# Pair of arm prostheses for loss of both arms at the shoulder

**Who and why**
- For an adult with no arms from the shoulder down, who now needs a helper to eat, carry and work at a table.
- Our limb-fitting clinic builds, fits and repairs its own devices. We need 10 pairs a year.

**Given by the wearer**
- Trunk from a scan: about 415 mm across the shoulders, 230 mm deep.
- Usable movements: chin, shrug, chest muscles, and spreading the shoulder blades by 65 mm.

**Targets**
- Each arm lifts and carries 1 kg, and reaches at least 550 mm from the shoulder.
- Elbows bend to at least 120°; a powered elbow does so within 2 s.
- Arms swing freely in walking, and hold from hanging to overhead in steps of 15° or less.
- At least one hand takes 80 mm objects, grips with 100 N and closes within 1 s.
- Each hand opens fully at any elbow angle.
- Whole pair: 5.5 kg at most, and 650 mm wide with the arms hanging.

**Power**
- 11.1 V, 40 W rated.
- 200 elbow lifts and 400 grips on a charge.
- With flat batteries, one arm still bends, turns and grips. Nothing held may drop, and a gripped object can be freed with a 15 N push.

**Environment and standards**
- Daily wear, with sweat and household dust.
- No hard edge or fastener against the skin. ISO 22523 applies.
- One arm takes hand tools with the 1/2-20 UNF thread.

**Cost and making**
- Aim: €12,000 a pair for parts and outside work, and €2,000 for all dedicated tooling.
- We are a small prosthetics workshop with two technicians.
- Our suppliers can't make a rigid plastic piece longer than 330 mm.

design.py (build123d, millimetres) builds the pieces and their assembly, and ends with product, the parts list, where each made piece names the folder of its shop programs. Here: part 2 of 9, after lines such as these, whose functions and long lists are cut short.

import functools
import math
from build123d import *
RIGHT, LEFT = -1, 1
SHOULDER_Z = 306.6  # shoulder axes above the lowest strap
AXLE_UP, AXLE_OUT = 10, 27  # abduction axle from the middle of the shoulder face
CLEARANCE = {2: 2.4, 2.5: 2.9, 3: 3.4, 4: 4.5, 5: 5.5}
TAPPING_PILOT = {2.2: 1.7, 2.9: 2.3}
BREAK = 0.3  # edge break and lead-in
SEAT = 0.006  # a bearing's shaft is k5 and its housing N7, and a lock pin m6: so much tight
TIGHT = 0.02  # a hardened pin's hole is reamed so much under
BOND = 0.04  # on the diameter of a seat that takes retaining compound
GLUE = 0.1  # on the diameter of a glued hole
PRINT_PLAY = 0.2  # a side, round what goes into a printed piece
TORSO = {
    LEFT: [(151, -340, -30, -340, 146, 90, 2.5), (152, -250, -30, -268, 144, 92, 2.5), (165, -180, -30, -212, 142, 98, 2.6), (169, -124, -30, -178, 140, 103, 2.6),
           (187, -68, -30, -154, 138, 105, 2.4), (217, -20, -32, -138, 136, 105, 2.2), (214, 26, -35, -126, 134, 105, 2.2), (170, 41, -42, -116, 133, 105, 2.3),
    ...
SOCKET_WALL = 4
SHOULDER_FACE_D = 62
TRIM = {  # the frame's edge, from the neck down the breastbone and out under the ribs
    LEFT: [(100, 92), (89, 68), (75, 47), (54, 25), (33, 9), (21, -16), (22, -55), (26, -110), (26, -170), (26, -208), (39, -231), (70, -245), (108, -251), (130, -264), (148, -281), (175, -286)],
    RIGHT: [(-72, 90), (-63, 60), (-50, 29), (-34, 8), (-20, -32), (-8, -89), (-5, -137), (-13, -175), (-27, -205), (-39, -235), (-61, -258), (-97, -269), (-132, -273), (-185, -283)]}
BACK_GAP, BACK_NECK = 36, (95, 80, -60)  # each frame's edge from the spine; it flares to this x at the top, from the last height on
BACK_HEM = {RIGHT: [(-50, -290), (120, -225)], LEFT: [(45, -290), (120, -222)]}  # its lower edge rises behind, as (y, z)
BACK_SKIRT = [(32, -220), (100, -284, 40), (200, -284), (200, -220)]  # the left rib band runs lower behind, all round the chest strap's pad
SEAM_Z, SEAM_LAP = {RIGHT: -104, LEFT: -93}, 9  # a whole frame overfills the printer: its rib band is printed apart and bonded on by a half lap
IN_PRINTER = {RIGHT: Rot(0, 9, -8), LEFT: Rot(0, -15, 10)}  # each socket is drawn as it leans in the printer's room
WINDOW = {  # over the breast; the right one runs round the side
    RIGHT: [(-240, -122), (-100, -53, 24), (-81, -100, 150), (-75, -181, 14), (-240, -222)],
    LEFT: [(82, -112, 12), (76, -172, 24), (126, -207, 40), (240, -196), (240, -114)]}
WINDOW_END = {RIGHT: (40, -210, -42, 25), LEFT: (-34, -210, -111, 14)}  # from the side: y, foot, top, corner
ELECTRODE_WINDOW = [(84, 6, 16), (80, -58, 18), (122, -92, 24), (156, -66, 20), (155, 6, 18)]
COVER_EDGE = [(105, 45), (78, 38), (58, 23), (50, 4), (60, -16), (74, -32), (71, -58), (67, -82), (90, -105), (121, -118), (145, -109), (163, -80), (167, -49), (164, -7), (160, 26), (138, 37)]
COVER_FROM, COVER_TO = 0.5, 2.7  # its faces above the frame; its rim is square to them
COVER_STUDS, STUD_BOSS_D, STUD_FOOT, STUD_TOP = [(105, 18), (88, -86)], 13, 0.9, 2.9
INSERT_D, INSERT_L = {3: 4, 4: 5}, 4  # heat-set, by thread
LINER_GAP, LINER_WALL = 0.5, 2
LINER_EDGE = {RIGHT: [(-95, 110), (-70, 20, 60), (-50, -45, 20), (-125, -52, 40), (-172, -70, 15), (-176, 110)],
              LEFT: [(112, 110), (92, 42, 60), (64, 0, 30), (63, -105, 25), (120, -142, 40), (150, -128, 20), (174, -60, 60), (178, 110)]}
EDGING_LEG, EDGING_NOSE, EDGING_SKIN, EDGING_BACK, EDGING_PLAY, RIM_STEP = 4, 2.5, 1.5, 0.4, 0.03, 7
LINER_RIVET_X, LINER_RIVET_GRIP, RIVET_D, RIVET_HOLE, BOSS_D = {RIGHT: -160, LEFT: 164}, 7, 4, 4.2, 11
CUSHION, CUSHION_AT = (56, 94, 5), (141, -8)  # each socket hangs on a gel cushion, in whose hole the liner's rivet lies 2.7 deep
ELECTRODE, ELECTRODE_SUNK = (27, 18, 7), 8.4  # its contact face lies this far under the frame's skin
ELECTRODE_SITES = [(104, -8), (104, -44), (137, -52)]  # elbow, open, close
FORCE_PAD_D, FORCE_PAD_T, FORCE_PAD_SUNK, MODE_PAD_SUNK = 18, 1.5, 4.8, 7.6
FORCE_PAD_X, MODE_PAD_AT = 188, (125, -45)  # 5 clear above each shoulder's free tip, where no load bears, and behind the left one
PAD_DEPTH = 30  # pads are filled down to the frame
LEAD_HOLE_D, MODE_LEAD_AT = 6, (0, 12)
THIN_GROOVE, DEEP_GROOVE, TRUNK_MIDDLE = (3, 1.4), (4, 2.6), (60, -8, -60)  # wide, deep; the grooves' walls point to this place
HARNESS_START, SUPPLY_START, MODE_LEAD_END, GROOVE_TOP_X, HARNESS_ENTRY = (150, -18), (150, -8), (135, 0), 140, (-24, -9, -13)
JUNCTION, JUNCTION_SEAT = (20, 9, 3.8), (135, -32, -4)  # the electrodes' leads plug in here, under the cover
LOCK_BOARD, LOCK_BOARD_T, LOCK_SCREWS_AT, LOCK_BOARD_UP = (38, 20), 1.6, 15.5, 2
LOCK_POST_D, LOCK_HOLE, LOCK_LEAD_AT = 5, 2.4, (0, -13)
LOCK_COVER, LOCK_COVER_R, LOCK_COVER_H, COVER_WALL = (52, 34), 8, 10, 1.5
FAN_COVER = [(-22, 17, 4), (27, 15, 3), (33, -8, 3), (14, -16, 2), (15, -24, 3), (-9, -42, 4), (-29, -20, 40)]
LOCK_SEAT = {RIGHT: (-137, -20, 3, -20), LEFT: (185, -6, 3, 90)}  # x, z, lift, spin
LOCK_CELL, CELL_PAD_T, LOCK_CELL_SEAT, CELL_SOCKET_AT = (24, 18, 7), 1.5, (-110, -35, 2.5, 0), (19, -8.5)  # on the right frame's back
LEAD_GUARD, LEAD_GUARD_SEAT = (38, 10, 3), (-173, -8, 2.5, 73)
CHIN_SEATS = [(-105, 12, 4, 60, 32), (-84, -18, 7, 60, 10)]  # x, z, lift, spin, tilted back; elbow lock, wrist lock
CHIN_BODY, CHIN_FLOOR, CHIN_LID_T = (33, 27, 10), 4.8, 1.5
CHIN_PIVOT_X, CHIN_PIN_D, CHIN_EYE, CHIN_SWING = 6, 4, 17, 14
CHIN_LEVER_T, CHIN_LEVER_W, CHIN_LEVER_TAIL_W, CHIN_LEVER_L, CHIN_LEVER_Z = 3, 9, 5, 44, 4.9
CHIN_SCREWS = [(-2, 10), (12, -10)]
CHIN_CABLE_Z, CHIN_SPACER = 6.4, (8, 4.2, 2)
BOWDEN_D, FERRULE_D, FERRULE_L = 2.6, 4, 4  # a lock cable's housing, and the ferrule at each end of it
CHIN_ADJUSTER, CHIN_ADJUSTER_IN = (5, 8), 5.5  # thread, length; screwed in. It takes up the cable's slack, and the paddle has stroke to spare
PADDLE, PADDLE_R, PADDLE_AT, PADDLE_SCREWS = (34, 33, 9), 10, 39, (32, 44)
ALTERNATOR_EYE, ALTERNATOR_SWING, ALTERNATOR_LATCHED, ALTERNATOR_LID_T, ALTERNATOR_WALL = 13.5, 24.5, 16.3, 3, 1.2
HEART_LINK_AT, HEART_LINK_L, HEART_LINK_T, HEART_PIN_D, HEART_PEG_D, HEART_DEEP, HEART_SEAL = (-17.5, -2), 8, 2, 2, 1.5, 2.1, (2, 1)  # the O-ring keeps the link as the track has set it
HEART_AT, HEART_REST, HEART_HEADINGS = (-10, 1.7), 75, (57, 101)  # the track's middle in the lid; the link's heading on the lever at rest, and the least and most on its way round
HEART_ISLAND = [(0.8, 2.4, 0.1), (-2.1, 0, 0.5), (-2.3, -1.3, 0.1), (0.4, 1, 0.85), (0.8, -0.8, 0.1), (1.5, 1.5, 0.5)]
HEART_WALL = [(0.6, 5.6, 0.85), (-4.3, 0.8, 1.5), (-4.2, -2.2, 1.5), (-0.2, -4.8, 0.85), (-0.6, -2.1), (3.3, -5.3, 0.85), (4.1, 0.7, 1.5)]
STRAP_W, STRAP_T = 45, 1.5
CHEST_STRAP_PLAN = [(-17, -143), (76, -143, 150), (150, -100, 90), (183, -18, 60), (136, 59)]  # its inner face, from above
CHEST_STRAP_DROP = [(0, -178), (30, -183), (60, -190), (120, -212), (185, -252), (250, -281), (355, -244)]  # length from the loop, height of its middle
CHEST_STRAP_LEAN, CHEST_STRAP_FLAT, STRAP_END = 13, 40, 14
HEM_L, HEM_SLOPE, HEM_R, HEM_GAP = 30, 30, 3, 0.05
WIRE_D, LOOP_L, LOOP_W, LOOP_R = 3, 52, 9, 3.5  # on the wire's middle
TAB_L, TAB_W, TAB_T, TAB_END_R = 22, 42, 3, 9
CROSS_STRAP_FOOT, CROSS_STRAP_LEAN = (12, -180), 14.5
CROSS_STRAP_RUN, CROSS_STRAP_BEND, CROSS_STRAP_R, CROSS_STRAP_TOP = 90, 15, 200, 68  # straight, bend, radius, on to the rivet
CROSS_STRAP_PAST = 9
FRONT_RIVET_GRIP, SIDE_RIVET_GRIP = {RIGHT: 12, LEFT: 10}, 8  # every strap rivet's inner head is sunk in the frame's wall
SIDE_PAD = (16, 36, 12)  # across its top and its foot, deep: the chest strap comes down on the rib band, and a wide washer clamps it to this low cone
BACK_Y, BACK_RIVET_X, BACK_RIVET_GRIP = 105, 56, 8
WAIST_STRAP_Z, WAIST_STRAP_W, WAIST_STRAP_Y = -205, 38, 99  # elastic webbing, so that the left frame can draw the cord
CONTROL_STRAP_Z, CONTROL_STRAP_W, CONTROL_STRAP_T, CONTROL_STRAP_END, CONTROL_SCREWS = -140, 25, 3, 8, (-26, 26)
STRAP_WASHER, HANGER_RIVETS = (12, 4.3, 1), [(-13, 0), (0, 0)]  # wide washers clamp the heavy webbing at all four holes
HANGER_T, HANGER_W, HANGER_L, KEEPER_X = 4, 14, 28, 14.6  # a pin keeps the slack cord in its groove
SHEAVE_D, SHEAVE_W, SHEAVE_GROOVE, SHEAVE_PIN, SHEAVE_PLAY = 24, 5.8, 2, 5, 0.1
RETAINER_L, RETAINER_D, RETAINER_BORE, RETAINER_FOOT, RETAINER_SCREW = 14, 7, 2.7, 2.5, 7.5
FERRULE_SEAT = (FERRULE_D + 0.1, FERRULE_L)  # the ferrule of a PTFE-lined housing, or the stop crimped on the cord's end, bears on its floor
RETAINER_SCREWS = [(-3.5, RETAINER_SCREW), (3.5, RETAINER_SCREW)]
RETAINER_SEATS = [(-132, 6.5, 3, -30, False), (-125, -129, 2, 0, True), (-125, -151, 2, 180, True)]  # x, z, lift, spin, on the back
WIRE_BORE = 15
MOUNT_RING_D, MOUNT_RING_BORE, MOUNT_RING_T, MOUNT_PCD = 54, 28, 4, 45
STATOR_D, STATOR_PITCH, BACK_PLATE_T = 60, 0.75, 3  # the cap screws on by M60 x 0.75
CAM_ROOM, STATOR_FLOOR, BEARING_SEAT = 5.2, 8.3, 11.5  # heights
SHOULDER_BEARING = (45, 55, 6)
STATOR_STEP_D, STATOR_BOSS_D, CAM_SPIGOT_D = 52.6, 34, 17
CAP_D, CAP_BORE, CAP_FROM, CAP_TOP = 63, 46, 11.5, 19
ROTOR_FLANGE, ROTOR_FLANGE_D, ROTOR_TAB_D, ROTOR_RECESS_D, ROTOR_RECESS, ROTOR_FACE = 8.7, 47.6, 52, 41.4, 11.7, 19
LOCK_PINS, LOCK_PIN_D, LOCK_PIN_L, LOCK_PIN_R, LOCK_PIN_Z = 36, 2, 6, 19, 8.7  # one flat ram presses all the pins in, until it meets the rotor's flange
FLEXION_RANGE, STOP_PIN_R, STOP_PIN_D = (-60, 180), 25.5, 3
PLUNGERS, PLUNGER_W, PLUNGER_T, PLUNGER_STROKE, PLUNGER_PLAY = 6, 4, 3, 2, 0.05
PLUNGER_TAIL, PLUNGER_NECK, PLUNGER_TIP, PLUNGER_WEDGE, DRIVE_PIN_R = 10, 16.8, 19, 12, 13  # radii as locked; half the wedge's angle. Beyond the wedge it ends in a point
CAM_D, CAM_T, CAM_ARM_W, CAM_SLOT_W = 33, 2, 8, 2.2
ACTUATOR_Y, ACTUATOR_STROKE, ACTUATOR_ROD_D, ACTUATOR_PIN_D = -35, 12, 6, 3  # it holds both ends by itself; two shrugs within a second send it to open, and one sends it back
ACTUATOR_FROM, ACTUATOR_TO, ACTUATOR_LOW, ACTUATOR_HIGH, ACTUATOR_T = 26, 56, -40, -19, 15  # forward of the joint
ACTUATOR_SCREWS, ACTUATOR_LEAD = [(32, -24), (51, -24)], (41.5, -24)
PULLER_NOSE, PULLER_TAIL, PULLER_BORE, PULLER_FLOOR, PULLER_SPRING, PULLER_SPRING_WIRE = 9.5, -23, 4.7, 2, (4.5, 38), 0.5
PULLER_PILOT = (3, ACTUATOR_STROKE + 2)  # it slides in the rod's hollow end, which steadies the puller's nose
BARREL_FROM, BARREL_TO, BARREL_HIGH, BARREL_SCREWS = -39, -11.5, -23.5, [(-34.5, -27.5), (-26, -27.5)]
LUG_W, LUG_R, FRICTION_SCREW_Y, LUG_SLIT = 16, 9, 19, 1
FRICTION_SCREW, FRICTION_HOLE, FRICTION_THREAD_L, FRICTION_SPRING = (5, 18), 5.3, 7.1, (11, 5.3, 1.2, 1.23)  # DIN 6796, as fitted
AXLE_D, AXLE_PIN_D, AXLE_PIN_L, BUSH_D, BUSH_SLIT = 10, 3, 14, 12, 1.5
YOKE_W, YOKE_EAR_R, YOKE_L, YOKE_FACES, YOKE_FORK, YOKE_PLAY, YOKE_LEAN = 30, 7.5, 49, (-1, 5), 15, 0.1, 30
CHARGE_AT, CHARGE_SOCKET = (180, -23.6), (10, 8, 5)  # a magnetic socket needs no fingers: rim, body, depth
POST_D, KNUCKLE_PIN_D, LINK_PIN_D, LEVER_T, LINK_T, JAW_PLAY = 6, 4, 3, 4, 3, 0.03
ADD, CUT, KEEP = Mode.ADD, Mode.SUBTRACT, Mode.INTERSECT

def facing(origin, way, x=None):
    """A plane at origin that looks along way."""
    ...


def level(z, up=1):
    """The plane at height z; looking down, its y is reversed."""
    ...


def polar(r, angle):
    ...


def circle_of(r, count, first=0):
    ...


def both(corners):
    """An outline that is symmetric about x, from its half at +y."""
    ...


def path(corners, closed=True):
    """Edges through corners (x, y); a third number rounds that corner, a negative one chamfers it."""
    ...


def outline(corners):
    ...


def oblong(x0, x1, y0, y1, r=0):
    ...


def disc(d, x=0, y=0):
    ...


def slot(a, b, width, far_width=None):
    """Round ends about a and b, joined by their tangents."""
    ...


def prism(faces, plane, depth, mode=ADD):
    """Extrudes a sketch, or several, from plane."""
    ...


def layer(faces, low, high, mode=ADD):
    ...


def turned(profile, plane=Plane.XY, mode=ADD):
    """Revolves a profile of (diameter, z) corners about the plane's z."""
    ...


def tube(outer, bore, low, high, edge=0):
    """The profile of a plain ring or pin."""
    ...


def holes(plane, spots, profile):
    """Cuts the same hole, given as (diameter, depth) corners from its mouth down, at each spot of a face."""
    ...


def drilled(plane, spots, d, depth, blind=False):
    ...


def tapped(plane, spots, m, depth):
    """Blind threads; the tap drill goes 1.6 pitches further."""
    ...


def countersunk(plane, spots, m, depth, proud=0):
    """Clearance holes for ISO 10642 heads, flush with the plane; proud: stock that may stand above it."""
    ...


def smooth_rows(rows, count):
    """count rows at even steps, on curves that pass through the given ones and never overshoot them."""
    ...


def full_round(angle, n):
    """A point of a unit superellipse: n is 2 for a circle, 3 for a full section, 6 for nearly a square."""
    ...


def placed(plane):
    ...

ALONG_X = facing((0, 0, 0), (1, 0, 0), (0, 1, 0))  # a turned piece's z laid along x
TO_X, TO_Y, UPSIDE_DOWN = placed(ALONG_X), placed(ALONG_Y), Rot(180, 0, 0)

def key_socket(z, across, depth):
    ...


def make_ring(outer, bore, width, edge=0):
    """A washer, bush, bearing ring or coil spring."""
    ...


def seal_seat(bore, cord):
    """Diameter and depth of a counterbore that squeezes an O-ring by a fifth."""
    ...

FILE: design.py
# ======================================================================== sockets
@functools.cache
def torso(side, out=0):
    """Half the trunk, grown by out."""
    rows, wires = smooth_rows(TORSO[side], 26), []
    for k, (sx, sz, cx, cz, front, back, n) in enumerate(rows):
        a, b = rows[max(k - 1, 0)], rows[min(k + 1, len(rows) - 1)]
        root = Vector(cx, 0, cz)
        reach = Vector(sx, 0, sz) + Vector(b[1] - a[1], 0, a[0] - b[0]).normalized() * out - root
        points = [root + reach * u + Vector(0, v * ((back if v > 0 else front) + out), 0) for u, v in (full_round(-90 + 11.25 * i, n) for i in range(17))]
        points = [Vector(side * p.X, p.Y, p.Z) for p in points]
        wires.append(Wire([Edge.make_spline(points, parameters=list(range(17))), Edge.make_line(points[-1], points[0])]))
    return Solid.make_loft(wires)


@functools.cache
def skin(side, start, heading):
    """Where a line from outside meets the frame, and the normal there."""
    hit, normal = min(torso(side).find_intersection_points(Axis(start, heading)), key=lambda h: (h[0] - Vector(start)).length)
    return hit, normal * -math.copysign(1, normal.dot(Vector(heading)))


def seat(x, z, lift=0, spin=0, back=False, tilt=None):
    """A frame on a socket's front or back: z stands out of it, x runs level, then is turned by spin."""
    sign = 1 if back else -1
    hit, normal = skin(LEFT if x > 0 else RIGHT, (x, sign * 300, z), (0, -sign, 0))
    normal = normal if tilt is None else Vector(0, *polar(1, 180 - tilt))
    return placed(facing(hit + normal * lift, normal, Vector(0, 0, 1).cross(normal))) * Rot(0, 0, spin)


def top_seat(x):
    hit, normal = skin(LEFT if x > 0 else RIGHT, (x, -8, 300), (0, 0, -1))
    return placed(facing(hit, normal, Vector(0, 1, 0).cross(normal)))


def chin_seat(k):
    x, z, lift, spin, tilt = CHIN_SEATS[k]
    return seat(x, z, lift, spin, tilt=tilt)


def on_back(x, y, z):
    return placed(facing((x, y, z), (0, 1, 0), (-1, 0, 0)))


def force_pad_seats(side):
    return [at * UPSIDE_DOWN for at in [top_seat(side * FORCE_PAD_X) * Pos(0, 0, -FORCE_PAD_SUNK)] + [seat(*MODE_PAD_AT, -MODE_PAD_SUNK, back=True)] * (side == LEFT)]


def trunk_middle(side):
    return Vector(side * TRUNK_MIDDLE[0], *TRUNK_MIDDLE[1:])


@functools.cache
def lead_grooves(side):
    """(section, stations) of each lead's groove."""
    def under(at):
        plane = Plane(at)
        hit, normal = skin(side, tuple(plane.origin + plane.z_dir * 20), tuple(-plane.z_dir))
        return hit - plane.z_dir * (0.75 * SOCKET_WALL / normal.dot(plane.z_dir))

    shoulder = Pos(0, 0, -SHOULDER_Z) * shoulder_frame(side)
    pod, top = under(seat(*LOCK_SEAT[side]) * Pos(*LOCK_LEAD_AT)), under(top_seat(side * GROOVE_TOP_X))
    grooves = {"pad": (THIN_GROOVE, [under(top_seat(side * FORCE_PAD_X) * Pos(0, -FORCE_PAD_D / 2 - 2, 0)), pod]),
               "actuator": (DEEP_GROOVE, [under(shoulder * Pos(-side * ACTUATOR_LEAD[0], ACTUATOR_LEAD[1], 0)), pod])}
    if side == RIGHT:
        return {**grooves, "supply": (THIN_GROOVE, [under(seat(*LOCK_CELL_SEAT, back=True) * Pos(*LOCK_LEAD_AT)), top, pod])}
    return {**grooves, "supply": (THIN_GROOVE, [under(seat(*SUPPLY_START)), pod]), "harness": (DEEP_GROOVE, [under(seat(*HARNESS_START)), (shoulder * Pos(*HARNESS_ENTRY)).position]),
            "mode": (THIN_GROOVE, [under(seat(*MODE_PAD_AT, back=True) * Pos(*MODE_LEAD_AT)), top, under(seat(*MODE_LEAD_END))])}


def groove_room(side, section):
    """What the grooves of one section take out of the frame."""
    (width, deep), middle = section, trunk_middle(side)
    with BuildPart() as room:
        for stations in [stations for size, stations in lead_grooves(side).values() if size == section]:
            for a, b in zip(stations, stations[1:]):
                plane, on = facing(middle, (a - middle).cross(b - middle)), (b - a).normalized()
                corners = [plane.to_local_coords(middle + (p - middle) * reach) for p, reach in ((a - on, 0.8), (a - on, 1.6), (b + on, 1.6), (b + on, 0.8))]
                prism(outline([(p.X, p.Y) for p in corners]), plane.offset(-width / 2), width)
        add(torso(side, deep - SOCKET_WALL), mode=KEEP)
    return room.part


def strap_station(length):
    """A frame on the chest strap's inner face, this far from the loop: x along it, y up, z out."""
    for edge in path(CHEST_STRAP_PLAN, closed=False):
        if length <= edge.length + 1e-6:
            break
        length -= edge.length
    at, on = edge.position_at(length / edge.length), edge.tangent_at(length / edge.length)
    return facing(at, on.cross(Vector(0, 0, 1)), on)


def strap_length():
    return sum(edge.length for edge in path(CHEST_STRAP_PLAN, closed=False))


def strap_height(length):
    curve = Edge.make_spline([Vector(*row) for row in CHEST_STRAP_DROP], parameters=[row[0] for row in CHEST_STRAP_DROP])
    return curve.geom_adaptor().Value(length).Y()


def strap_rivet():
    return Pos(0, 0, strap_height(strap_length() - STRAP_END)) * placed(strap_station(strap_length() - STRAP_END))


def hem_frame():
    """At the chest strap's loop end, on its inner face."""
    return Pos(0, 0, strap_height(0)) * placed(strap_station(0)) * Rot(0, 0, -CHEST_STRAP_LEAN)


def cross_strap_frame():
    """At the cross strap's foot, on its outer face: x up along it."""
    return placed(facing((CROSS_STRAP_FOOT[0], CHEST_STRAP_PLAN[0][1], CROSS_STRAP_FOOT[1]), (0, -1, 0), (1, 0, 0))) * Rot(0, 0, 90 - CROSS_STRAP_LEAN)


CROSS_STRAP_RIVET = Pos(CROSS_STRAP_RUN, 0, 0) * Rot(0, CROSS_STRAP_BEND, 0) * Pos(CROSS_STRAP_TOP, 0, 0)
LOOP_UP = WIRE_D / 2 + 0.1  # the wire's middle over the face that the tab lies on


def tab_seat(side):
    """Under a strap tab's rivet: x toward its loop."""
    return hem_frame() * Pos(-LOOP_W - TAB_L, 0, STRAP_T) if side == RIGHT else cross_strap_frame() * CROSS_STRAP_RIVET * Rot(0, 0, 90)


def socket_rivets(side):
    """(frame on its boss, depth to the seat of its inner head) for each strap rivet."""
    rivets = [(on_back(side * BACK_RIVET_X, WAIST_STRAP_Y, WAIST_STRAP_Z), BACK_RIVET_GRIP - STRAP_T)]
    if side == RIGHT:
        return rivets + [(tab_seat(side), FRONT_RIVET_GRIP[side] - TAB_T)]
    return rivets + [(tab_seat(side) * Pos(0, 0, -STRAP_T), FRONT_RIVET_GRIP[side] - TAB_T - STRAP_T), (strap_rivet(), SIDE_RIVET_GRIP - STRAP_T - STRAP_WASHER[2])]


def harness_studs():
    return [on_back(BACK_RIVET_X, BACK_Y, CONTROL_STRAP_Z + dz) for dz in CONTROL_SCREWS]


def lock_seats(side):
    """(frame, cover's outline) of the lock board, and of the right lock's cell."""
    box = centred(*LOCK_COVER, LOCK_COVER_R)
    return [(seat(*LOCK_SEAT[LEFT]), box)] if side == LEFT else [(seat(*LOCK_SEAT[RIGHT]), outline(FAN_COVER)), (seat(*LOCK_CELL_SEAT, back=True), box)]


def centred(length, width, r=0):
    return oblong(-length / 2, length / 2, -width / 2, width / 2, r)


def retainer_pad():
    return oblong(-RETAINER_L / 2 - 1, RETAINER_L / 2 + 1, -RETAINER_D / 2, RETAINER_SCREW + 4.5, 2)


LOCK_SCREWS = [(-LOCK_SCREWS_AT, 0), (LOCK_SCREWS_AT, 0)]
FRONT_VIEW = Plane.XZ.offset(-200)  # outlines as seen from the front, to be extruded through the trunk


@functools.cache
def whole_frame(side):
    face = Plane(Pos(0, 0, -SHOULDER_Z) * shoulder_frame(side))
    edge = Edge.make_spline([Vector(*p) for p in TRIM[side]])
    far, back_edge = side * 260, [(BACK_GAP, -350), (BACK_GAP, BACK_NECK[2], 120), BACK_NECK[:2]]
    keep = Face(Wire([edge, *path([TRIM[side][-1], (far, TRIM[side][-1][1]), (far, TRIM[side][0][1]), TRIM[side][0]], closed=False)]))
    retainers = [seat(*row) for row in RETAINER_SEATS] * (side == RIGHT)
    chins = [chin_seat(k) for k in range(len(CHIN_SEATS))] * (side == RIGHT)
    studs = [seat(*xz, STUD_FOOT) for xz in COVER_STUDS] * (side == LEFT)
    anchors = harness_studs() * (side == LEFT)
    with BuildPart() as room:
        add(torso(side, -SOCKET_WALL))
        prism(disc(SHOULDER_FACE_D - 6), face, -PAD_DEPTH)
        prism(disc(400), face.offset(-SOCKET_WALL), 80, CUT)
    with BuildPart() as trim:
        prism(keep, FRONT_VIEW, 400)
        if side == LEFT:
            prism(outline(BACK_SKIRT), FRONT_VIEW, 200)
    with BuildPart() as window:
        prism(outline(WINDOW[side]), FRONT_VIEW, 400)
        prism(oblong(-200, *WINDOW_END[side]), Plane.YZ, far, KEEP)
    with BuildPart() as socket:
        add(torso(side))
        add(trim.part, mode=KEEP)
        turned([(0, 0), (SHOULDER_FACE_D, 0), (SHOULDER_FACE_D + 12, -PAD_DEPTH), (0, -PAD_DEPTH)], face.offset(0.5))
        prism(disc(400), face, 80, CUT)
        for at, shape in lock_seats(side):
            prism(shape, Plane(at), -PAD_DEPTH / 2)
        for at in chins:
            prism(centred(*CHIN_BODY[:2], 3), Plane(at), -PAD_DEPTH)
        for at in retainers:
            prism(retainer_pad(), Plane(at), -PAD_DEPTH / 3)
        for at in studs + [top_seat(LINER_RIVET_X[side]) * Pos(0, 0, 0.6)]:
            prism(disc(BOSS_D), Plane(at), -3)
        for at in anchors:
            prism(disc(BOSS_D + 4), Plane(at), -PAD_DEPTH / 2)
        if side == RIGHT:
            prism(centred(*LEAD_GUARD[:2], 3), Plane(seat(*LEAD_GUARD_SEAT)), -PAD_DEPTH / 3)
        else:
            turned([(0, 0), (SIDE_PAD[0], 0), (SIDE_PAD[1], -SIDE_PAD[2]), (0, -SIDE_PAD[2])], Plane(strap_rivet()))
        for at, depth in socket_rivets(side):
            prism(disc(BOSS_D + 4), Plane(at), -depth - 2)
        add(room.part, mode=CUT)
        prism(disc(FORCE_PAD_D + 1), Plane(force_pad_seats(side)[0]), -1.9)
        for section in (THIN_GROOVE, DEEP_GROOVE):
            add(groove_room(side, section), mode=CUT)
        for at, depth in socket_rivets(side):
            prism(disc(BOSS_D - 1), Plane(at).offset(-depth), -6, CUT)
            drilled(Plane(at), [(0, 0)], RIVET_HOLE, depth)
        add(window.part, mode=CUT)
        prism(outline([(s * x, *rest) for s in (1, -1) for x, *rest in back_edge[::s]]), FRONT_VIEW, 160, CUT)
        prism(outline([*BACK_HEM[side], (BACK_HEM[side][1][0], BACK_HEM[side][0][1])]), Plane.YZ, far, CUT)
        if side == LEFT:
            prism(outline(ELECTRODE_WINDOW), Plane.XZ, 200, CUT)
        drilled(face, [(0, 0)], WIRE_BORE + 1, SOCKET_WALL)
        drilled(face, MOUNT_SCREWS, CLEARANCE[4], SOCKET_WALL)
        drilled(face, [(-side * ACTUATOR_LEAD[0], ACTUATOR_LEAD[1])], LEAD_HOLE_D, PAD_DEPTH)
        drilled(Plane(top_seat(LINER_RIVET_X[side])).offset(1), [(0, 0)], RIVET_HOLE, 10)
        for at, _ in lock_seats(side):
            for x, y in LOCK_SCREWS:
                prism(disc(LOCK_POST_D, x, y), Plane(at), LOCK_BOARD_UP)
            drilled(Plane(at).offset(LOCK_BOARD_UP), LOCK_SCREWS, TAPPING_PILOT[2.2], PAD_DEPTH / 2)
            drilled(Plane(at), [LOCK_LEAD_AT], LEAD_HOLE_D, PAD_DEPTH * 0.7)
        for at in chins:
            drilled(Plane(at), CHIN_SCREWS, TAPPING_PILOT[2.9], PAD_DEPTH)
        for at in retainers:
            drilled(Plane(at), RETAINER_SCREWS, INSERT_D[3], PAD_DEPTH / 2)
        for at in studs + anchors:
            drilled(Plane(at), [(0, 0)], INSERT_D[4], PAD_DEPTH / 2)
    return socket.part


def under_seam(side, play=0):
    """The rib band's share of the frame; it takes the lap's outer half."""
    plan, top = centred(600, 600), SEAM_Z[side]
    with BuildPart() as share:
        layer(plan, top - SEAM_LAP, top)
        add(torso(side, -SOCKET_WALL / 2 - play), mode=CUT)
        layer(plan, -400, top - SEAM_LAP)
    return share.part


def make_socket(side):
    with BuildPart() as socket:
        add(IN_PRINTER[side] * (whole_frame(side) - under_seam(side, PRINT_PLAY)))
    return socket.part


def make_rib_band(side):
    with BuildPart() as band:
        add(whole_frame(side))
        add(under_seam(side), mode=KEEP)
    return band.part


def make_right_socket():
    return make_socket(RIGHT)


def make_left_socket():
    return make_socket(LEFT)


def make_right_rib_band():
    return make_rib_band(RIGHT)


def make_left_rib_band():
    return make_rib_band(LEFT)


def rim_frames(side, out, view):
    """Frames round a patch of the trunk, grown by out, that has this view from the front: x off the edge, y away from the skin, z along the rim."""
    surface = torso(side, out).faces().sort_by(SortBy.AREA)[-1]
    sheet = (surface & Solid.extrude(view, FRONT_VIEW.z_dir * 400)).faces()[0]
    rim, frames = sheet.outer_wire(), []
    count = round(rim.length / RIM_STEP)
    points = [rim.position_at(k / count) for k in range(count)]
    if (points[0] - trunk_middle(side)).cross(points[count // 3] - points[0]).dot(points[2 * count // 3] - points[0]) > 0:
        points.reverse()
    for k, at in enumerate(points):
        normal = sheet.normal_at(at)
        normal *= math.copysign(1, normal.dot(at - trunk_middle(side)))
        off = normal.cross(points[(k + 1) % count] - points[k - 1])
        frames.append(facing(at, off.cross(normal), off))
    first = max(range(count), key=lambda k: points[k].Y)  # the edging's ends meet behind
    return frames[first:] + frames[:first]


def square_trim(rim, reach):
    """A cut along a rim, square to the wall, that goes so far in and out."""
    return Face.make_surface_from_curves(*(Edge.make_spline([at.origin + at.y_dir * out for at in rim], periodic=True, parameters=list(range(len(rim) + 1))) for out in (-reach, reach)))


@functools.cache
def liner_rim(side):
    """In the middle of the liner's wall."""
    return rim_frames(side, -SOCKET_WALL - LINER_GAP - LINER_WALL / 2, FRONT_VIEW * outline(LINER_EDGE[side]))


def make_liner_edging(side):
    half, frames = LINER_WALL / 2 + EDGING_PLAY, liner_rim(side)
    back, skin_side = half + EDGING_BACK, -half - EDGING_SKIN
    r = 0.48 * (back - skin_side)
    section = outline([(EDGING_PLAY, half), (-EDGING_LEG, half), (-EDGING_LEG, back), (EDGING_NOSE, back, r), (EDGING_NOSE, skin_side, r), (-EDGING_LEG, skin_side, 0.8 * EDGING_SKIN), (-EDGING_LEG, -half), (EDGING_PLAY, -half)])
    with BuildPart() as edging:
        add(Solid.make_loft([at * section.outer_wire() for at in [*frames, frames[0].offset(-LOOP_SEAM)]]))
    return edging.part


def make_liner(side):
    trim = square_trim(liner_rim(side), LINER_WALL)
    wall = torso(side, -SOCKET_WALL - LINER_GAP) - torso(side, -SOCKET_WALL - LINER_GAP - LINER_WALL)
    rivet = Plane(top_seat(LINER_RIVET_X[side])).offset(0.6 - LINER_RIVET_GRIP)
    with BuildPart() as liner:
        add(min(split(wall, trim, Keep.BOTH, Mode.PRIVATE).solids(), key=lambda part: part.bounding_box().size.Z))
        prism(disc(BOSS_D - 3), rivet, -2, CUT)
        drilled(rivet.offset(5), [(0, 0)], RIVET_HOLE, 5)
        if side == LEFT:
            prism(disc(FORCE_PAD_D + 1), Plane(force_pad_seats(side)[1]), -1.9)
            drilled(Plane(seat(*MODE_PAD_AT, back=True)), [MODE_LEAD_AT], THIN_GROOVE[0] + 1, 12)
            for xz in ELECTRODE_SITES:
                prism(centred(ELECTRODE[0] + 0.2, ELECTRODE[1] + 0.2, 3.1), Plane(seat(*xz)), -12, CUT)
            prism(centred(*JUNCTION[:2], 1), Plane(seat(*JUNCTION_SEAT)), -1.8)
    return liner.part


def make_right_liner():
    return make_liner(RIGHT)


def make_left_liner():
    return make_liner(LEFT)


def make_cushion(side):
    """As it lies in the liner."""
    length, width, thick = CUSHION
    face = -SOCKET_WALL - LINER_GAP - LINER_WALL
    with BuildPart() as cushion:
        add(torso(side, face))
        layer(Pos(side * CUSHION_AT[0], CUSHION_AT[1]) * centred(length, width, 15), 0, 100, KEEP)
        add(torso(side, face - thick), mode=CUT)
        drilled(Plane(top_seat(LINER_RIVET_X[side])), [(0, 0)], BOSS_D - 1, PAD_DEPTH / 2)
    return cushion.part


def make_electrode_cover():
    view = Plane.XZ.offset(12) * Face(Wire([Edge.make_spline([Vector(*p) for p in COVER_EDGE], periodic=True)]))
    trim = square_trim(rim_frames(LEFT, COVER_TO, view), COVER_TO + 1)
    wall = torso(LEFT, COVER_TO) - torso(LEFT, COVER_FROM)
    with BuildPart() as cover:
        add(min(split(wall, trim, Keep.BOTH, Mode.PRIVATE).solids(), key=lambda part: part.bounding_box().size.Z))
        for xz in COVER_STUDS:
            at = Plane(seat(*xz))
            prism(disc(STUD_BOSS_D), at.offset(STUD_TOP), -1.8)
            prism(disc(STUD_BOSS_D + 1), at.offset(STUD_FOOT), -3, CUT)
            drilled(at.offset(STUD_TOP), [(0, 0)], CLEARANCE[4], 4)
    return cover.part


def make_electrode():
    length, width, high = ELECTRODE
    with BuildPart() as electrode:
        layer(centred(length, width, 3), 0.6, high)
        layer([oblong(x - 2.2, x + 2.2, -6, 6, 2) for x in (-9, 0, 9)], 0, 0.6)  # two signal contacts and the reference
    return electrode.part


def make_rivet(d, grip):
    with BuildPart() as rivet:
        turned([(0, 0.6 * d), (1.2 * d, 0.6 * d, 0.55 * d), (1.75 * d, 0), (d, 0), (d, -grip), (1.75 * d, -grip), (1.2 * d, -grip - 0.6 * d, 0.55 * d), (0, -grip - 0.6 * d)])
    return rivet.part


def make_insert(m):
    with BuildPart() as insert:
        turned(tube(INSERT_D[m], m, -INSERT_L, 0))
    return insert.part


def make_block(length, width, high, r):
    with BuildPart() as block:
        layer(centred(length, width, r), 0, high)
    return block.part


def make_lead_guard():
    with BuildPart() as guard:
        layer(centred(*LEAD_GUARD[:2], 3), 0, LEAD_GUARD[2])
        fillet(guard.edges().group_by(Axis.Z)[-1], 1)
    return guard.part


def make_lock_board():
    with BuildPart() as board:
        layer(centred(*LOCK_BOARD), 0, LOCK_BOARD_T)
        drilled(level(LOCK_BOARD_T), LOCK_SCREWS, LOCK_HOLE, LOCK_BOARD_T)
    return board.part


def pod(shape, foot):
    """A cover whose two posts come down to the height foot."""
    with BuildPart() as cover:
        layer(shape, 0, LOCK_COVER_H)
        fillet(cover.edges().group_by(Axis.Z)[-1], COVER_WALL)
        layer(Face(shape.outer_wire().offset_2d(-COVER_WALL)), 0, LOCK_COVER_H - COVER_WALL, CUT)
        layer([disc(LOCK_POST_D + 1, x, y) for x, y in LOCK_SCREWS], foot, LOCK_COVER_H - 1)
        holes(level(LOCK_COVER_H), LOCK_SCREWS, [(4.6, 0), (4.6, 1), (LOCK_HOLE, 1), (LOCK_HOLE, LOCK_COVER_H)])
    return cover.part


def make_left_lock_cover():
    return pod(centred(*LOCK_COVER, LOCK_COVER_R), LOCK_BOARD_UP + LOCK_BOARD_T)


def make_right_lock_cover():
    return pod(outline(FAN_COVER), LOCK_BOARD_UP + LOCK_BOARD_T)


def make_cell_cover():
    """The cell lies between its posts and four ribs, pressed up by a foam pad."""
    with BuildPart() as cover:
        add(pod(centred(*LOCK_COVER, LOCK_COVER_R), LOCK_BOARD_UP))
        layer([Pos(i * LOCK_CELL[0] / 3, k * (LOCK_CELL[1] + COVER_WALL + 2 * PRINT_PLAY) / 2) * centred(6, COVER_WALL) for i in (-1, 1) for k in (-1, 1)], LOCK_BOARD_UP, LOCK_COVER_H - 1)
        drilled(level(LOCK_COVER_H), [CELL_SOCKET_AT], CHARGE_SOCKET[1] + PRINT_PLAY, COVER_WALL)
    return cover.part


# ======================================================================== chin controls
def chin_cable_face(eye):
    return facing((CHIN_PIVOT_X - eye, CHIN_BODY[1] / 2, CHIN_CABLE_Z), (0, 1, 0), (1, 0, 0))


def control_body(eye, swing, tail):
    """tail: the corners of the room behind the pivot."""
    length, width, high = CHIN_BODY
    half, mouth = CHIN_LEVER_W / 2, length / 2 + 2
    swung = lambda x: tuple(Vector(x, half).rotate(Axis.Z, swing) + Vector(CHIN_PIVOT_X, 0))[:2]
    with BuildPart() as body:
        layer(centred(length, width, 2), 0, high)
        # The walls of the lever's mouth are its two stops
        layer(outline([(mouth, -half), (CHIN_PIVOT_X + 4, -half), (CHIN_PIVOT_X, -half - 1, 4), *tail,
                       (CHIN_PIVOT_X + 1, half + 1, 4), swung(6), swung(mouth - CHIN_PIVOT_X + 2)]), CHIN_FLOOR, high, CUT)
        tapped(chin_cable_face(eye), [(0, 0)], CHIN_ADJUSTER[0], width / 2 - half + 1)
        drilled(level(high), [(CHIN_PIVOT_X, 0)], CHIN_PIN_D, high)
        drilled(level(high), CHIN_SCREWS, CLEARANCE[3], high)
    return body.part


def make_chin_body():
    half, end = CHIN_LEVER_W / 2, CHIN_PIVOT_X - CHIN_EYE - CHIN_LEVER_TAIL_W / 2 - 1
    return control_body(CHIN_EYE, CHIN_SWING, [(end, -half - 4, 2.1), (end, half + 1, 2.1)])


def make_alternator_body():
    end, low = (ALTERNATOR_WALL - size / 2 for size in CHIN_BODY[:2])
    return control_body(ALTERNATOR_EYE, ALTERNATOR_SWING, [(-6, low, 4), (end, low, 2.1), (end, 8.5, 2.1), (-5, 8.5, 2.1), (-1, CHIN_LEVER_W / 2 + 1)])


def make_alternator_lid():
    with BuildPart() as lid:
        layer(centred(*CHIN_BODY[:2], 2), 0, ALTERNATOR_LID_T)
        layer(Pos(*HEART_AT) * (outline(HEART_WALL) - outline(HEART_ISLAND)), 0, HEART_DEEP, CUT)
        drilled(level(ALTERNATOR_LID_T), [(CHIN_PIVOT_X, 0)], CHIN_PIN_D + JAW_PLAY, ALTERNATOR_LID_T)  # the lever's pin places the track
        drilled(level(ALTERNATOR_LID_T), CHIN_SCREWS, 3, ALTERNATOR_LID_T)
    return lid.part


def make_alternator_link():
    with BuildPart() as link:
        layer(slot((0, 0), (HEART_LINK_L, 0), HEART_PIN_D + 3, HEART_PEG_D + 2), 0, HEART_LINK_T)
        drilled(level(HEART_LINK_T), [(0, 0)], HEART_PIN_D, HEART_LINK_T)
        drilled(level(HEART_LINK_T), [(HEART_LINK_L, 0)], HEART_PEG_D + GLUE / 2, HEART_LINK_T)
    return link.part


def make_adjuster(m, length):
    """A hollow screw whose head seats a cable's ferrule; its tip lies on z = 0."""
    top = length + FERRULE_L + 1
    with BuildPart() as screw:
        turned([(BOWDEN_D, 0), (m, 0, -BREAK), (m, length), (m + 2, length), (m + 2, top, -BREAK), (FERRULE_D, top), (FERRULE_D, top - FERRULE_L), (BOWDEN_D, top - FERRULE_L)])
    return screw.part


def make_chin_lid():
    with BuildPart() as lid:
        layer(centred(*CHIN_BODY[:2], 2), 0, CHIN_LID_T)
        drilled(level(CHIN_LID_T), CHIN_SCREWS, CLEARANCE[3], CHIN_LID_T)
    return lid.part


def control_lever(eye, *arms):
    with BuildPart() as lever:
        layer([slot((0, 0), (CHIN_LEVER_L, 0), CHIN_LEVER_W), slot((0, 0), (-eye, 0), CHIN_LEVER_W, CHIN_LEVER_TAIL_W), *arms], 0, CHIN_LEVER_T)
        drilled(level(CHIN_LEVER_T), [(0, 0)], CHIN_PIN_D + 0.1, CHIN_LEVER_T)
        drilled(level(CHIN_LEVER_T), [(-eye, 0)], 2, CHIN_LEVER_T)
        drilled(level(CHIN_LEVER_T), [(x, 0) for x in PADDLE_SCREWS], CLEARANCE[3], CHIN_LEVER_T)
    return lever.part


def make_chin_lever():
    return control_lever(CHIN_EYE)


def make_alternator_lever():
    with BuildPart() as lever:
        add(control_lever(ALTERNATOR_EYE, slot((0, 0), HEART_LINK_AT, CHIN_LEVER_W, CHIN_LEVER_TAIL_W + 1)))
        drilled(level(CHIN_LEVER_T), [HEART_LINK_AT], HEART_PIN_D + 0.1, CHIN_LEVER_T)
        drilled(level(CHIN_LEVER_T), [HEART_LINK_AT], *seal_seat(*HEART_SEAL), blind=True)
    return lever.part


def make_chin_paddle():
    with BuildPart() as paddle:
        layer(centred(*PADDLE[:2], PADDLE_R), 0, PADDLE[2])
        fillet(paddle.edges().group_by(Axis.Z)[-1], PADDLE[2] / 2)
        drilled(level(0, -1), [(x - PADDLE_AT, 0) for x in PADDLE_SCREWS], TAPPING_PILOT[2.9], PADDLE[2] - 1.5)
    return paddle.part

# ======================================================================== straps and harness
def strap_edges(length):
    """Heights of the chest strap's lower and upper edge."""
    half = STRAP_W / 2 * math.hypot(1, strap_height(length + 0.5) - strap_height(length - 0.5))
    return strap_height(length) - half, strap_height(length) + half


def strap_flat_run():
    """The flat run from the hem on, in the frame of strap_station(0)."""
    low, high = strap_edges(CHEST_STRAP_FLAT)
    dx, dy = polar(STRAP_W / 2, 90 - CHEST_STRAP_LEAN)
    return [(-dx, strap_height(0) - dy), (CHEST_STRAP_FLAT, low), (CHEST_STRAP_FLAT, high), (dx, strap_height(0) + dy)]


def make_chest_strap():
    stations = [CHEST_STRAP_FLAT + (strap_length() - CHEST_STRAP_FLAT) * k / 40 for k in range(41)]
    crown, lean = STRAP_T + 2 * LOOP_UP, math.tan(math.radians(HEM_SLOPE / 2))
    lands = LOOP_UP * lean + (2 * LOOP_UP - HEM_GAP) / math.tan(math.radians(HEM_SLOPE))
    face = lambda t: [(0, STRAP_T - t), (-LOOP_UP - t, STRAP_T - t, LOOP_UP + t), (-LOOP_UP - t, crown + t, LOOP_UP + t), ((LOOP_UP + t) * lean, crown + t, LOOP_UP + t),
                      (lands + t * lean, STRAP_T + HEM_GAP + t, HEM_R + STRAP_T - t), (HEM_L, STRAP_T + HEM_GAP + t)]
    with BuildPart() as strap:
        add(Solid.make_loft([strap_station(s) * Wire.make_polygon([(0, y, z) for y, z in ((low, 0), (high, 0), (high, STRAP_T), (low, STRAP_T))])
                             for s in stations for low, high in [strap_edges(s)]]))
        prism(outline(strap_flat_run()), strap_station(0), STRAP_T)
        hem = Plane(hem_frame() * Pos(0, STRAP_W / 2, 0) * Rot(90, 0, 0))  # it passes through the loop and closes on itself by hook-and-loop tape, which is not drawn
        prism(outline(face(0) + face(STRAP_T)[::-1]), hem, STRAP_W)
        drilled(Plane(strap_rivet()).offset(STRAP_T + 1), [(0, 0)], RIVET_HOLE, STRAP_T + 2)
    return strap.part


def make_cross_strap():
    end = Vector(*polar(CROSS_STRAP_TOP + CROSS_STRAP_PAST, -CROSS_STRAP_BEND)) + Vector(CROSS_STRAP_RUN, 0)
    inner = end + Vector(*polar(STRAP_T, -90 - CROSS_STRAP_BEND))
    with BuildPart() as strap:
        prism(outline([(0, 0), (CROSS_STRAP_RUN, 0, CROSS_STRAP_R + STRAP_T), (end.X, end.Y), (inner.X, inner.Y),
                       (CROSS_STRAP_RUN - STRAP_T * math.tan(math.radians(CROSS_STRAP_BEND / 2)), -STRAP_T, CROSS_STRAP_R), (0, -STRAP_T)]), Plane.XZ.offset(-STRAP_W / 2), STRAP_W)
        drilled(Plane(CROSS_STRAP_RIVET), [(0, 0)], RIVET_HOLE, STRAP_T)
    return strap.part


def make_waist_strap():
    with BuildPart() as strap:
        layer(centred(2 * (BACK_RIVET_X + STRAP_END), WAIST_STRAP_W, 6), 0, STRAP_T)
        drilled(level(STRAP_T), [(-BACK_RIVET_X, 0), (BACK_RIVET_X, 0)], RIVET_D, STRAP_T)
    return strap.part


def make_control_strap():
    """A Y from two screws in the left frame to the pulley."""
    roots, tip = [(-BACK_RIVET_X, y) for y in CONTROL_SCREWS], (-CONTROL_STRAP_END, 0)
    with BuildPart() as strap:
        layer([slot(root, tip, CONTROL_STRAP_W, CONTROL_STRAP_W - 1) for root in roots], 0, CONTROL_STRAP_T)
        drilled(level(CONTROL_STRAP_T), roots, CLEARANCE[4], CONTROL_STRAP_T)
        drilled(level(CONTROL_STRAP_T), [(x - CONTROL_STRAP_END, y) for x, y in HANGER_RIVETS], RIVET_D, CONTROL_STRAP_T)
    return strap.part


def make_strap_tab():
    eye = WIRE_D + 2 * PRINT_PLAY
    with BuildPart() as tab:
        layer([slot((0, 0), (TAB_L - 6, y), 2 * TAB_END_R, 10) for y in (5 - TAB_W / 2, TAB_W / 2 - 5)] + [outline([(0, 0), (TAB_L - 6, 5 - TAB_W / 2), (TAB_L - 6, TAB_W / 2 - 5)])], 0, TAB_T)
        prism(outline([(TAB_L - 6, 0), (TAB_L + 3.2, 0), (TAB_L + 3.2, 4.8, 3), (TAB_L - 3, 4.8, 3), (TAB_L - 6, TAB_T)]), Plane.XZ.offset(-TAB_W / 2), TAB_W)
        prism([disc(eye, TAB_L, LOOP_UP), oblong(TAB_L - 1.2, TAB_L + 1.2, -1, LOOP_UP)], Plane.XZ.offset(-TAB_W / 2), TAB_W, CUT)  # the wire snaps in from below
        drilled(level(TAB_T), [(0, 0)], RIVET_HOLE, TAB_T)
    return tab.part


LOOP_SEAM = 0.4


def make_strap_loop():
    half = LOOP_L / 2
    line = Wire(path([(0, LOOP_SEAM / 2), (0, half, LOOP_R), (LOOP_W, half, LOOP_R), (LOOP_W, -half, LOOP_R), (0, -half, LOOP_R), (0, -LOOP_SEAM / 2)], closed=False))
    with BuildPart() as loop:
        sweep(facing((0, LOOP_SEAM / 2, 0), (0, 1, 0)) * disc(WIRE_D), line)
    return loop.part


def make_pulley_hanger():
    with BuildPart() as hanger:
        layer(slot(HANGER_RIVETS[0], (HANGER_L, 0), HANGER_W), 0, HANGER_T)
        drilled(level(HANGER_T), HANGER_RIVETS, RIVET_HOLE, HANGER_T)
        drilled(level(HANGER_T), [(HANGER_L, 0)], 4, HANGER_T)
        drilled(level(HANGER_T), [(KEEPER_X, 0)], 2, HANGER_T)
    return hanger.part


def sheave_profile(d):
    near, far, root = (SHEAVE_W - SHEAVE_GROOVE) / 2, (SHEAVE_W + SHEAVE_GROOVE) / 2, d - 2 * SHEAVE_GROOVE
    return [(SHEAVE_PIN + 0.1, 0), (d, 0, -BREAK), (d, near), (root, near), (root, far), (d, far), (d, SHEAVE_W, -BREAK), (SHEAVE_PIN + 0.1, SHEAVE_W)]


def make_sheave(d):
    with BuildPart() as sheave:
        turned(sheave_profile(d))
    return sheave.part


def make_shoulder_screw(d, length, m, screwed):
    """The shoulder seats on z = 0."""
    with BuildPart() as screw:
        turned([(0, -screwed), (m, -screwed, -0.4), (m, 0), (d, 0), (d, length), (1.8 * d, length), (1.8 * d, length + 0.5 * d, -0.4), (0, length + 0.5 * d)])
        key_socket(length + 0.5 * d, d / 2, 0.4 * d)
    return screw.part


def make_cable_retainer():
    half = RETAINER_D / 2
    with BuildPart() as retainer:
        prism(outline([(-half, 0), (RETAINER_SCREW + 4, 0), (RETAINER_SCREW + 4, RETAINER_FOOT, 1), (half, RETAINER_FOOT), (half, RETAINER_D, 3), (-half, RETAINER_D, 3)]), Plane.YZ.offset(-RETAINER_L / 2), RETAINER_L)
        drilled(Plane.YZ.offset(RETAINER_L / 2), [(0, half)], RETAINER_BORE, RETAINER_L)
        for end in (-1, 1):
            drilled(facing((end * RETAINER_L / 2, 0, half), (end, 0, 0)), [(0, 0)], *FERRULE_SEAT, blind=True)
        drilled(level(RETAINER_FOOT), RETAINER_SCREWS, CLEARANCE[3], RETAINER_FOOT)
    return retainer.part


# ======================================================================== shoulder joint
MOUNT_SCREWS = circle_of(MOUNT_PCD / 2, 4, 45)
BEARING_TOP = BEARING_SEAT + SHOULDER_BEARING[2]
STATOR_TOP = BEARING_TOP - 0.1
CAM_SWING = 2 * math.degrees(math.atan(ACTUATOR_STROKE / 2 / -ACTUATOR_Y))
CAM_Z = BACK_PLATE_T + (CAM_ROOM - BACK_PLATE_T - CAM_T) / 2
PLUNGER_Z = STATOR_FLOOR + 0.1
PLUNGER_ANGLES = [360 * k / PLUNGERS for k in range(PLUNGERS)]
STOP_PIN_AT = {s: polar(STOP_PIN_R, 270 - s * sum(FLEXION_RANGE) / 2) for s in (RIGHT, LEFT)}
ACTUATOR_Z = BACK_PLATE_T + ACTUATOR_T / 2
LUG_EAR_TOP = AXLE_OUT + LUG_R


def make_mounting_ring():
    with BuildPart() as ring:
        turned(tube(MOUNT_RING_D, MOUNT_RING_BORE, 0, MOUNT_RING_T))
        countersunk(level(MOUNT_RING_T), MOUNT_SCREWS, 4, MOUNT_RING_T)
    return ring.part


def make_back_plate():
    """x forward; it is turned over for the left side."""
    half = BACK_PLATE_T / 2
    with BuildPart() as plate:
        layer([disc(STATOR_D), outline([(0, BARREL_HIGH), (BARREL_FROM, BARREL_HIGH, 3), (BARREL_FROM, ACTUATOR_LOW, 3), (ACTUATOR_TO, ACTUATOR_LOW, 3), (ACTUATOR_TO, ACTUATOR_HIGH, 3), (ACTUATOR_FROM + 4, ACTUATOR_HIGH, 5), (ACTUATOR_FROM, -8)])], -half, half)
        drilled(level(half), [(0, 0)], WIRE_BORE, BACK_PLATE_T)
        drilled(level(half), MOUNT_SCREWS, CLEARANCE[4], BACK_PLATE_T)
        drilled(level(half), [ACTUATOR_LEAD], LEAD_HOLE_D, BACK_PLATE_T)
        drilled(level(half), ACTUATOR_SCREWS + BARREL_SCREWS, 3, BACK_PLATE_T)
    return plate.part


STATOR_PROFILE = [(WIRE_BORE, BACK_PLATE_T), (STATOR_D, BACK_PLATE_T, -BREAK), (STATOR_D, STATOR_TOP, -0.5), (SHOULDER_BEARING[1] - SEAT, STATOR_TOP, -BREAK),
                  (SHOULDER_BEARING[1] - SEAT, BEARING_SEAT), (WIRE_BORE, BEARING_SEAT)]


def make_shoulder_stator():
    arm = CAM_ARM_W / 2 + 1
    with BuildPart() as stator:
        turned(STATOR_PROFILE)
        layer(disc(STATOR_STEP_D) - disc(STATOR_BOSS_D), STATOR_FLOOR, BEARING_SEAT, CUT)
        layer([Rot(0, 0, a) * oblong(0, STATOR_BOSS_D / 2 + 1, -PLUNGER_W / 2 - PLUNGER_PLAY, PLUNGER_W / 2 + PLUNGER_PLAY) for a in PLUNGER_ANGLES], STATOR_FLOOR, BEARING_SEAT, CUT)
        layer([disc(CAM_D + 1) - disc(CAM_SPIGOT_D), outline([(-arm - 2, -12), (-arm - 5.5, -STATOR_D / 2 - 1), (arm + 5.5, -STATOR_D / 2 - 1), (arm + 2, -12)])], BACK_PLATE_T, CAM_ROOM, CUT)
        ends = DRIVE_PIN_R - PLUNGER_STROKE + 0.2, DRIVE_PIN_R - 0.2  # the drive pins stop at both ends of their slots
        layer([slot(polar(ends[0], a), polar(ends[1], a), LOCK_PIN_D + 0.4) for a in PLUNGER_ANGLES], CAM_ROOM, STATOR_FLOOR, CUT)
        drilled(level(STATOR_FLOOR), MOUNT_SCREWS, 4, STATOR_FLOOR)
        drilled(level(BEARING_SEAT), STOP_PIN_AT.values(), STOP_PIN_D - TIGHT, BEARING_SEAT)
    return stator.part


CAP_PROFILE = [(STATOR_D, CAP_FROM, -0.4), (CAP_D, CAP_FROM, -BREAK), (CAP_D, CAP_TOP, 1.2), (CAP_BORE, CAP_TOP), (CAP_BORE, BEARING_TOP + 0.4), (STATOR_STEP_D, BEARING_TOP + 0.4),
               (STATOR_STEP_D, BEARING_TOP), (STATOR_D + 0.4, BEARING_TOP), (STATOR_D + 0.4, BEARING_TOP - 1.6), (STATOR_D, BEARING_TOP - 1.6)]


def make_shoulder_cap():
    with BuildPart() as cap:
        turned(CAP_PROFILE)
    return cap.part


ROTOR_PROFILE = [(ROTOR_RECESS_D, ROTOR_FLANGE), (ROTOR_TAB_D, ROTOR_FLANGE), (ROTOR_TAB_D, BEARING_SEAT - 0.4), (ROTOR_FLANGE_D, BEARING_SEAT - 0.4), (ROTOR_FLANGE_D, BEARING_SEAT),
                 (SHOULDER_BEARING[0] - BOND, BEARING_SEAT), (SHOULDER_BEARING[0] - BOND, BEARING_TOP + 0.5), (SHOULDER_BEARING[0] - 0.6, BEARING_TOP + 1.2), (SHOULDER_BEARING[0] - 0.6, AXLE_OUT + LUG_R), (0, AXLE_OUT + LUG_R),
                 (0, ROTOR_FACE + 0.3), (WIRE_BORE, ROTOR_FACE + 0.3), (WIRE_BORE, ROTOR_RECESS), (ROTOR_RECESS_D, ROTOR_RECESS)]
LOCK_PIN_SPOTS = circle_of(LOCK_PIN_R, LOCK_PINS, 180 / LOCK_PINS)


def make_shoulder_rotor():
    tab = 180 - (FLEXION_RANGE[1] - FLEXION_RANGE[0]) / 2 - math.degrees(math.asin(STOP_PIN_D / 2 / STOP_PIN_R))  # half the stop tab's angle
    with BuildPart() as lug:
        with BuildSketch(Plane.YZ.offset(-LUG_W / 2)):
            add([disc(2 * LUG_R, AXLE_UP, AXLE_OUT), oblong(AXLE_UP - LUG_R, 30, ROTOR_FACE, AXLE_OUT), oblong(AXLE_UP, 30, AXLE_OUT, LUG_EAR_TOP)])
        extrude(amount=LUG_W)
        layer(disc(70), 0, ROTOR_FACE)
    with BuildPart() as rotor:
        turned(ROTOR_PROFILE)
        add(lug.part, mode=KEEP)
        layer(disc(70) - disc(ROTOR_FLANGE_D) - outline([(0, 0), polar(80, 90 - tab), polar(80, 90 + tab)]), 0, BEARING_SEAT, CUT)
        drilled(level(ROTOR_RECESS, -1), LOCK_PIN_SPOTS, LOCK_PIN_D, LOCK_PIN_Z + LOCK_PIN_L - ROTOR_RECESS + 0.8, blind=True)
        drilled(Plane.YZ.offset(LUG_W / 2), [(AXLE_UP, AXLE_OUT)], BUSH_D, LUG_W)
        layer(oblong(-LUG_W, LUG_W, AXLE_UP, 30), AXLE_OUT - LUG_SLIT / 2, AXLE_OUT + LUG_SLIT / 2, CUT)
        drilled(level(LUG_EAR_TOP), [(0, FRICTION_SCREW_Y)], FRICTION_HOLE, LUG_EAR_TOP - AXLE_OUT)
        tapped(level(AXLE_OUT - LUG_SLIT / 2), [(0, FRICTION_SCREW_Y)], FRICTION_SCREW[0], FRICTION_THREAD_L)
    return rotor.part


def make_lock_plunger(stock=0):
    """In one piece with its drive pin; stock: left on both sides for grinding."""
    half = PLUNGER_W / 2 + stock
    lean = math.radians(PLUNGER_WEDGE)
    px, py = polar(LOCK_PIN_R, 180 / LOCK_PINS)
    flank = lambda x: py - (LOCK_PIN_D / 2 + 0.02) / math.cos(lean) + (px - x) * math.tan(lean)  # the wedge bears on two neighbouring pins
    with BuildPart() as plunger:
        layer(outline(both([(PLUNGER_TAIL, half), (PLUNGER_NECK - 1 - stock, half), (PLUNGER_NECK + 0.4, flank(PLUNGER_NECK + 0.4), 1.1), (PLUNGER_TIP, flank(PLUNGER_TIP)), (PLUNGER_TIP + flank(PLUNGER_TIP), 0, 0.15)])), 0, PLUNGER_T)
        layer(disc(LOCK_PIN_D, DRIVE_PIN_R, 0), CAM_Z + 0.2 - PLUNGER_Z, 0)
    return plunger.part


def cam_slot(angle):
    """Where a drive pin lies in the cam ring, locked and open."""
    return polar(DRIVE_PIN_R, angle - CAM_SWING / 2), polar(DRIVE_PIN_R - PLUNGER_STROKE, angle + CAM_SWING / 2)


def make_cam_ring():
    reach = math.hypot(ACTUATOR_Y, ACTUATOR_STROKE / 2)
    with BuildPart() as ring:
        layer([disc(CAM_D), slot((0, -CAM_D / 3), (0, -reach), CAM_ARM_W)], -CAM_T / 2, CAM_T / 2)
        layer([disc(CAM_SPIGOT_D + 0.25), slot((0, ACTUATOR_Y + 0.2), (0, -reach - 0.2), ACTUATOR_PIN_D + 0.2), *(slot(*cam_slot(a), CAM_SLOT_W) for a in PLUNGER_ANGLES)], -CAM_T, CAM_T, CUT)
    return ring.part


def make_lock_actuator_case():
    """x forward, about the middle of its thickness."""
    with BuildPart() as case:
        prism(oblong(ACTUATOR_LOW, ACTUATOR_HIGH, -ACTUATOR_T / 2, ACTUATOR_T / 2, 1.5), Plane.YZ.offset(ACTUATOR_FROM), ACTUATOR_TO - ACTUATOR_FROM)
        drilled(facing((ACTUATOR_FROM, ACTUATOR_Y, 0), (-1, 0, 0)), [(0, 0)], ACTUATOR_ROD_D + 0.1, 22)
        drilled(facing((ACTUATOR_TO, (ACTUATOR_LOW + ACTUATOR_HIGH) / 2 - 2, 0), (1, 0, 0)), [(0, 0)], 8, 3)  # the motor's end
        drilled(level(ACTUATOR_T / 2), ACTUATOR_SCREWS, CLEARANCE[3], ACTUATOR_T)
    return case.part


def make_lock_actuator_rod():
    with BuildPart() as rod:
        turned(tube(ACTUATOR_ROD_D, 0, PULLER_NOSE, ACTUATOR_FROM + 22, BREAK), facing((0, ACTUATOR_Y, 0), (1, 0, 0)))
        drilled(facing((PULLER_NOSE, ACTUATOR_Y, 0), (-1, 0, 0)), [(0, 0)], PULLER_PILOT[0] + 0.2, PULLER_PILOT[1] + 1)
    return rod.part


PULLER_PROFILE = [(PULLER_BORE, PULLER_TAIL), (ACTUATOR_ROD_D, PULLER_TAIL, -BREAK), (ACTUATOR_ROD_D, PULLER_NOSE, -BREAK), (PULLER_PILOT[0], PULLER_NOSE),
                  (PULLER_PILOT[0], PULLER_NOSE + PULLER_PILOT[1], -BREAK), (0, PULLER_NOSE + PULLER_PILOT[1]), (0, PULLER_FLOOR), (PULLER_BORE, PULLER_FLOOR)]
BARREL_FLOOR = PULLER_FLOOR - PULLER_SPRING[1]


def make_lock_puller():
    with BuildPart() as puller:
        turned(PULLER_PROFILE, ALONG_X)
        drilled(level(ACTUATOR_ROD_D), [(ACTUATOR_STROKE / 2, 0)], ACTUATOR_PIN_D, 2 * ACTUATOR_ROD_D)
    return puller.part


def make_puller_spring():
    return make_ring(PULLER_SPRING[0], PULLER_SPRING[0] - 2 * PULLER_SPRING_WIRE, PULLER_SPRING[1])


def make_spring_barrel():
    """x forward, about the middle of its thickness."""
    with BuildPart() as barrel:
        layer(oblong(BARREL_FROM, BARREL_TO, ACTUATOR_LOW, BARREL_HIGH, 1.5) - disc(CAP_D + 1), -ACTUATOR_T / 2, ACTUATOR_T / 2)
        holes(facing((BARREL_TO, ACTUATOR_Y, 0), (1, 0, 0)), [(0, 0)], [(ACTUATOR_ROD_D + 0.9, 0), (ACTUATOR_ROD_D + 0.3, BREAK), (ACTUATOR_ROD_D + 0.3, BARREL_TO - BARREL_FLOOR)])
        drilled(level(ACTUATOR_T / 2), BARREL_SCREWS, CLEARANCE[3], ACTUATOR_T)
    return barrel.part


BUSH_PROFILE = tube(BUSH_D, AXLE_D - 0.03, -LUG_W / 2, LUG_W / 2, 0.2)


def make_friction_bush():
    with BuildPart() as bush:
        turned(BUSH_PROFILE)
        layer(oblong(0, BUSH_D, -BUSH_SLIT / 2, BUSH_SLIT / 2), -LUG_W, LUG_W, CUT)
    return bush.part


AXLE_PINS = [(s * (YOKE_W + LUG_W) / 4, 0) for s in (-1, 1)]
SHOULDER_AXLE_PROFILE = tube(AXLE_D - 0.02, 0, -YOKE_W / 2, YOKE_W / 2, BREAK)


def make_shoulder_axle():
    """Cross-pinned to the yoke's ears; it turns in the friction bush."""
    with BuildPart() as axle:
        turned(SHOULDER_AXLE_PROFILE, ALONG_X)
        drilled(level(AXLE_D / 2), AXLE_PINS, AXLE_PIN_D - TIGHT, AXLE_D)
    return axle.part
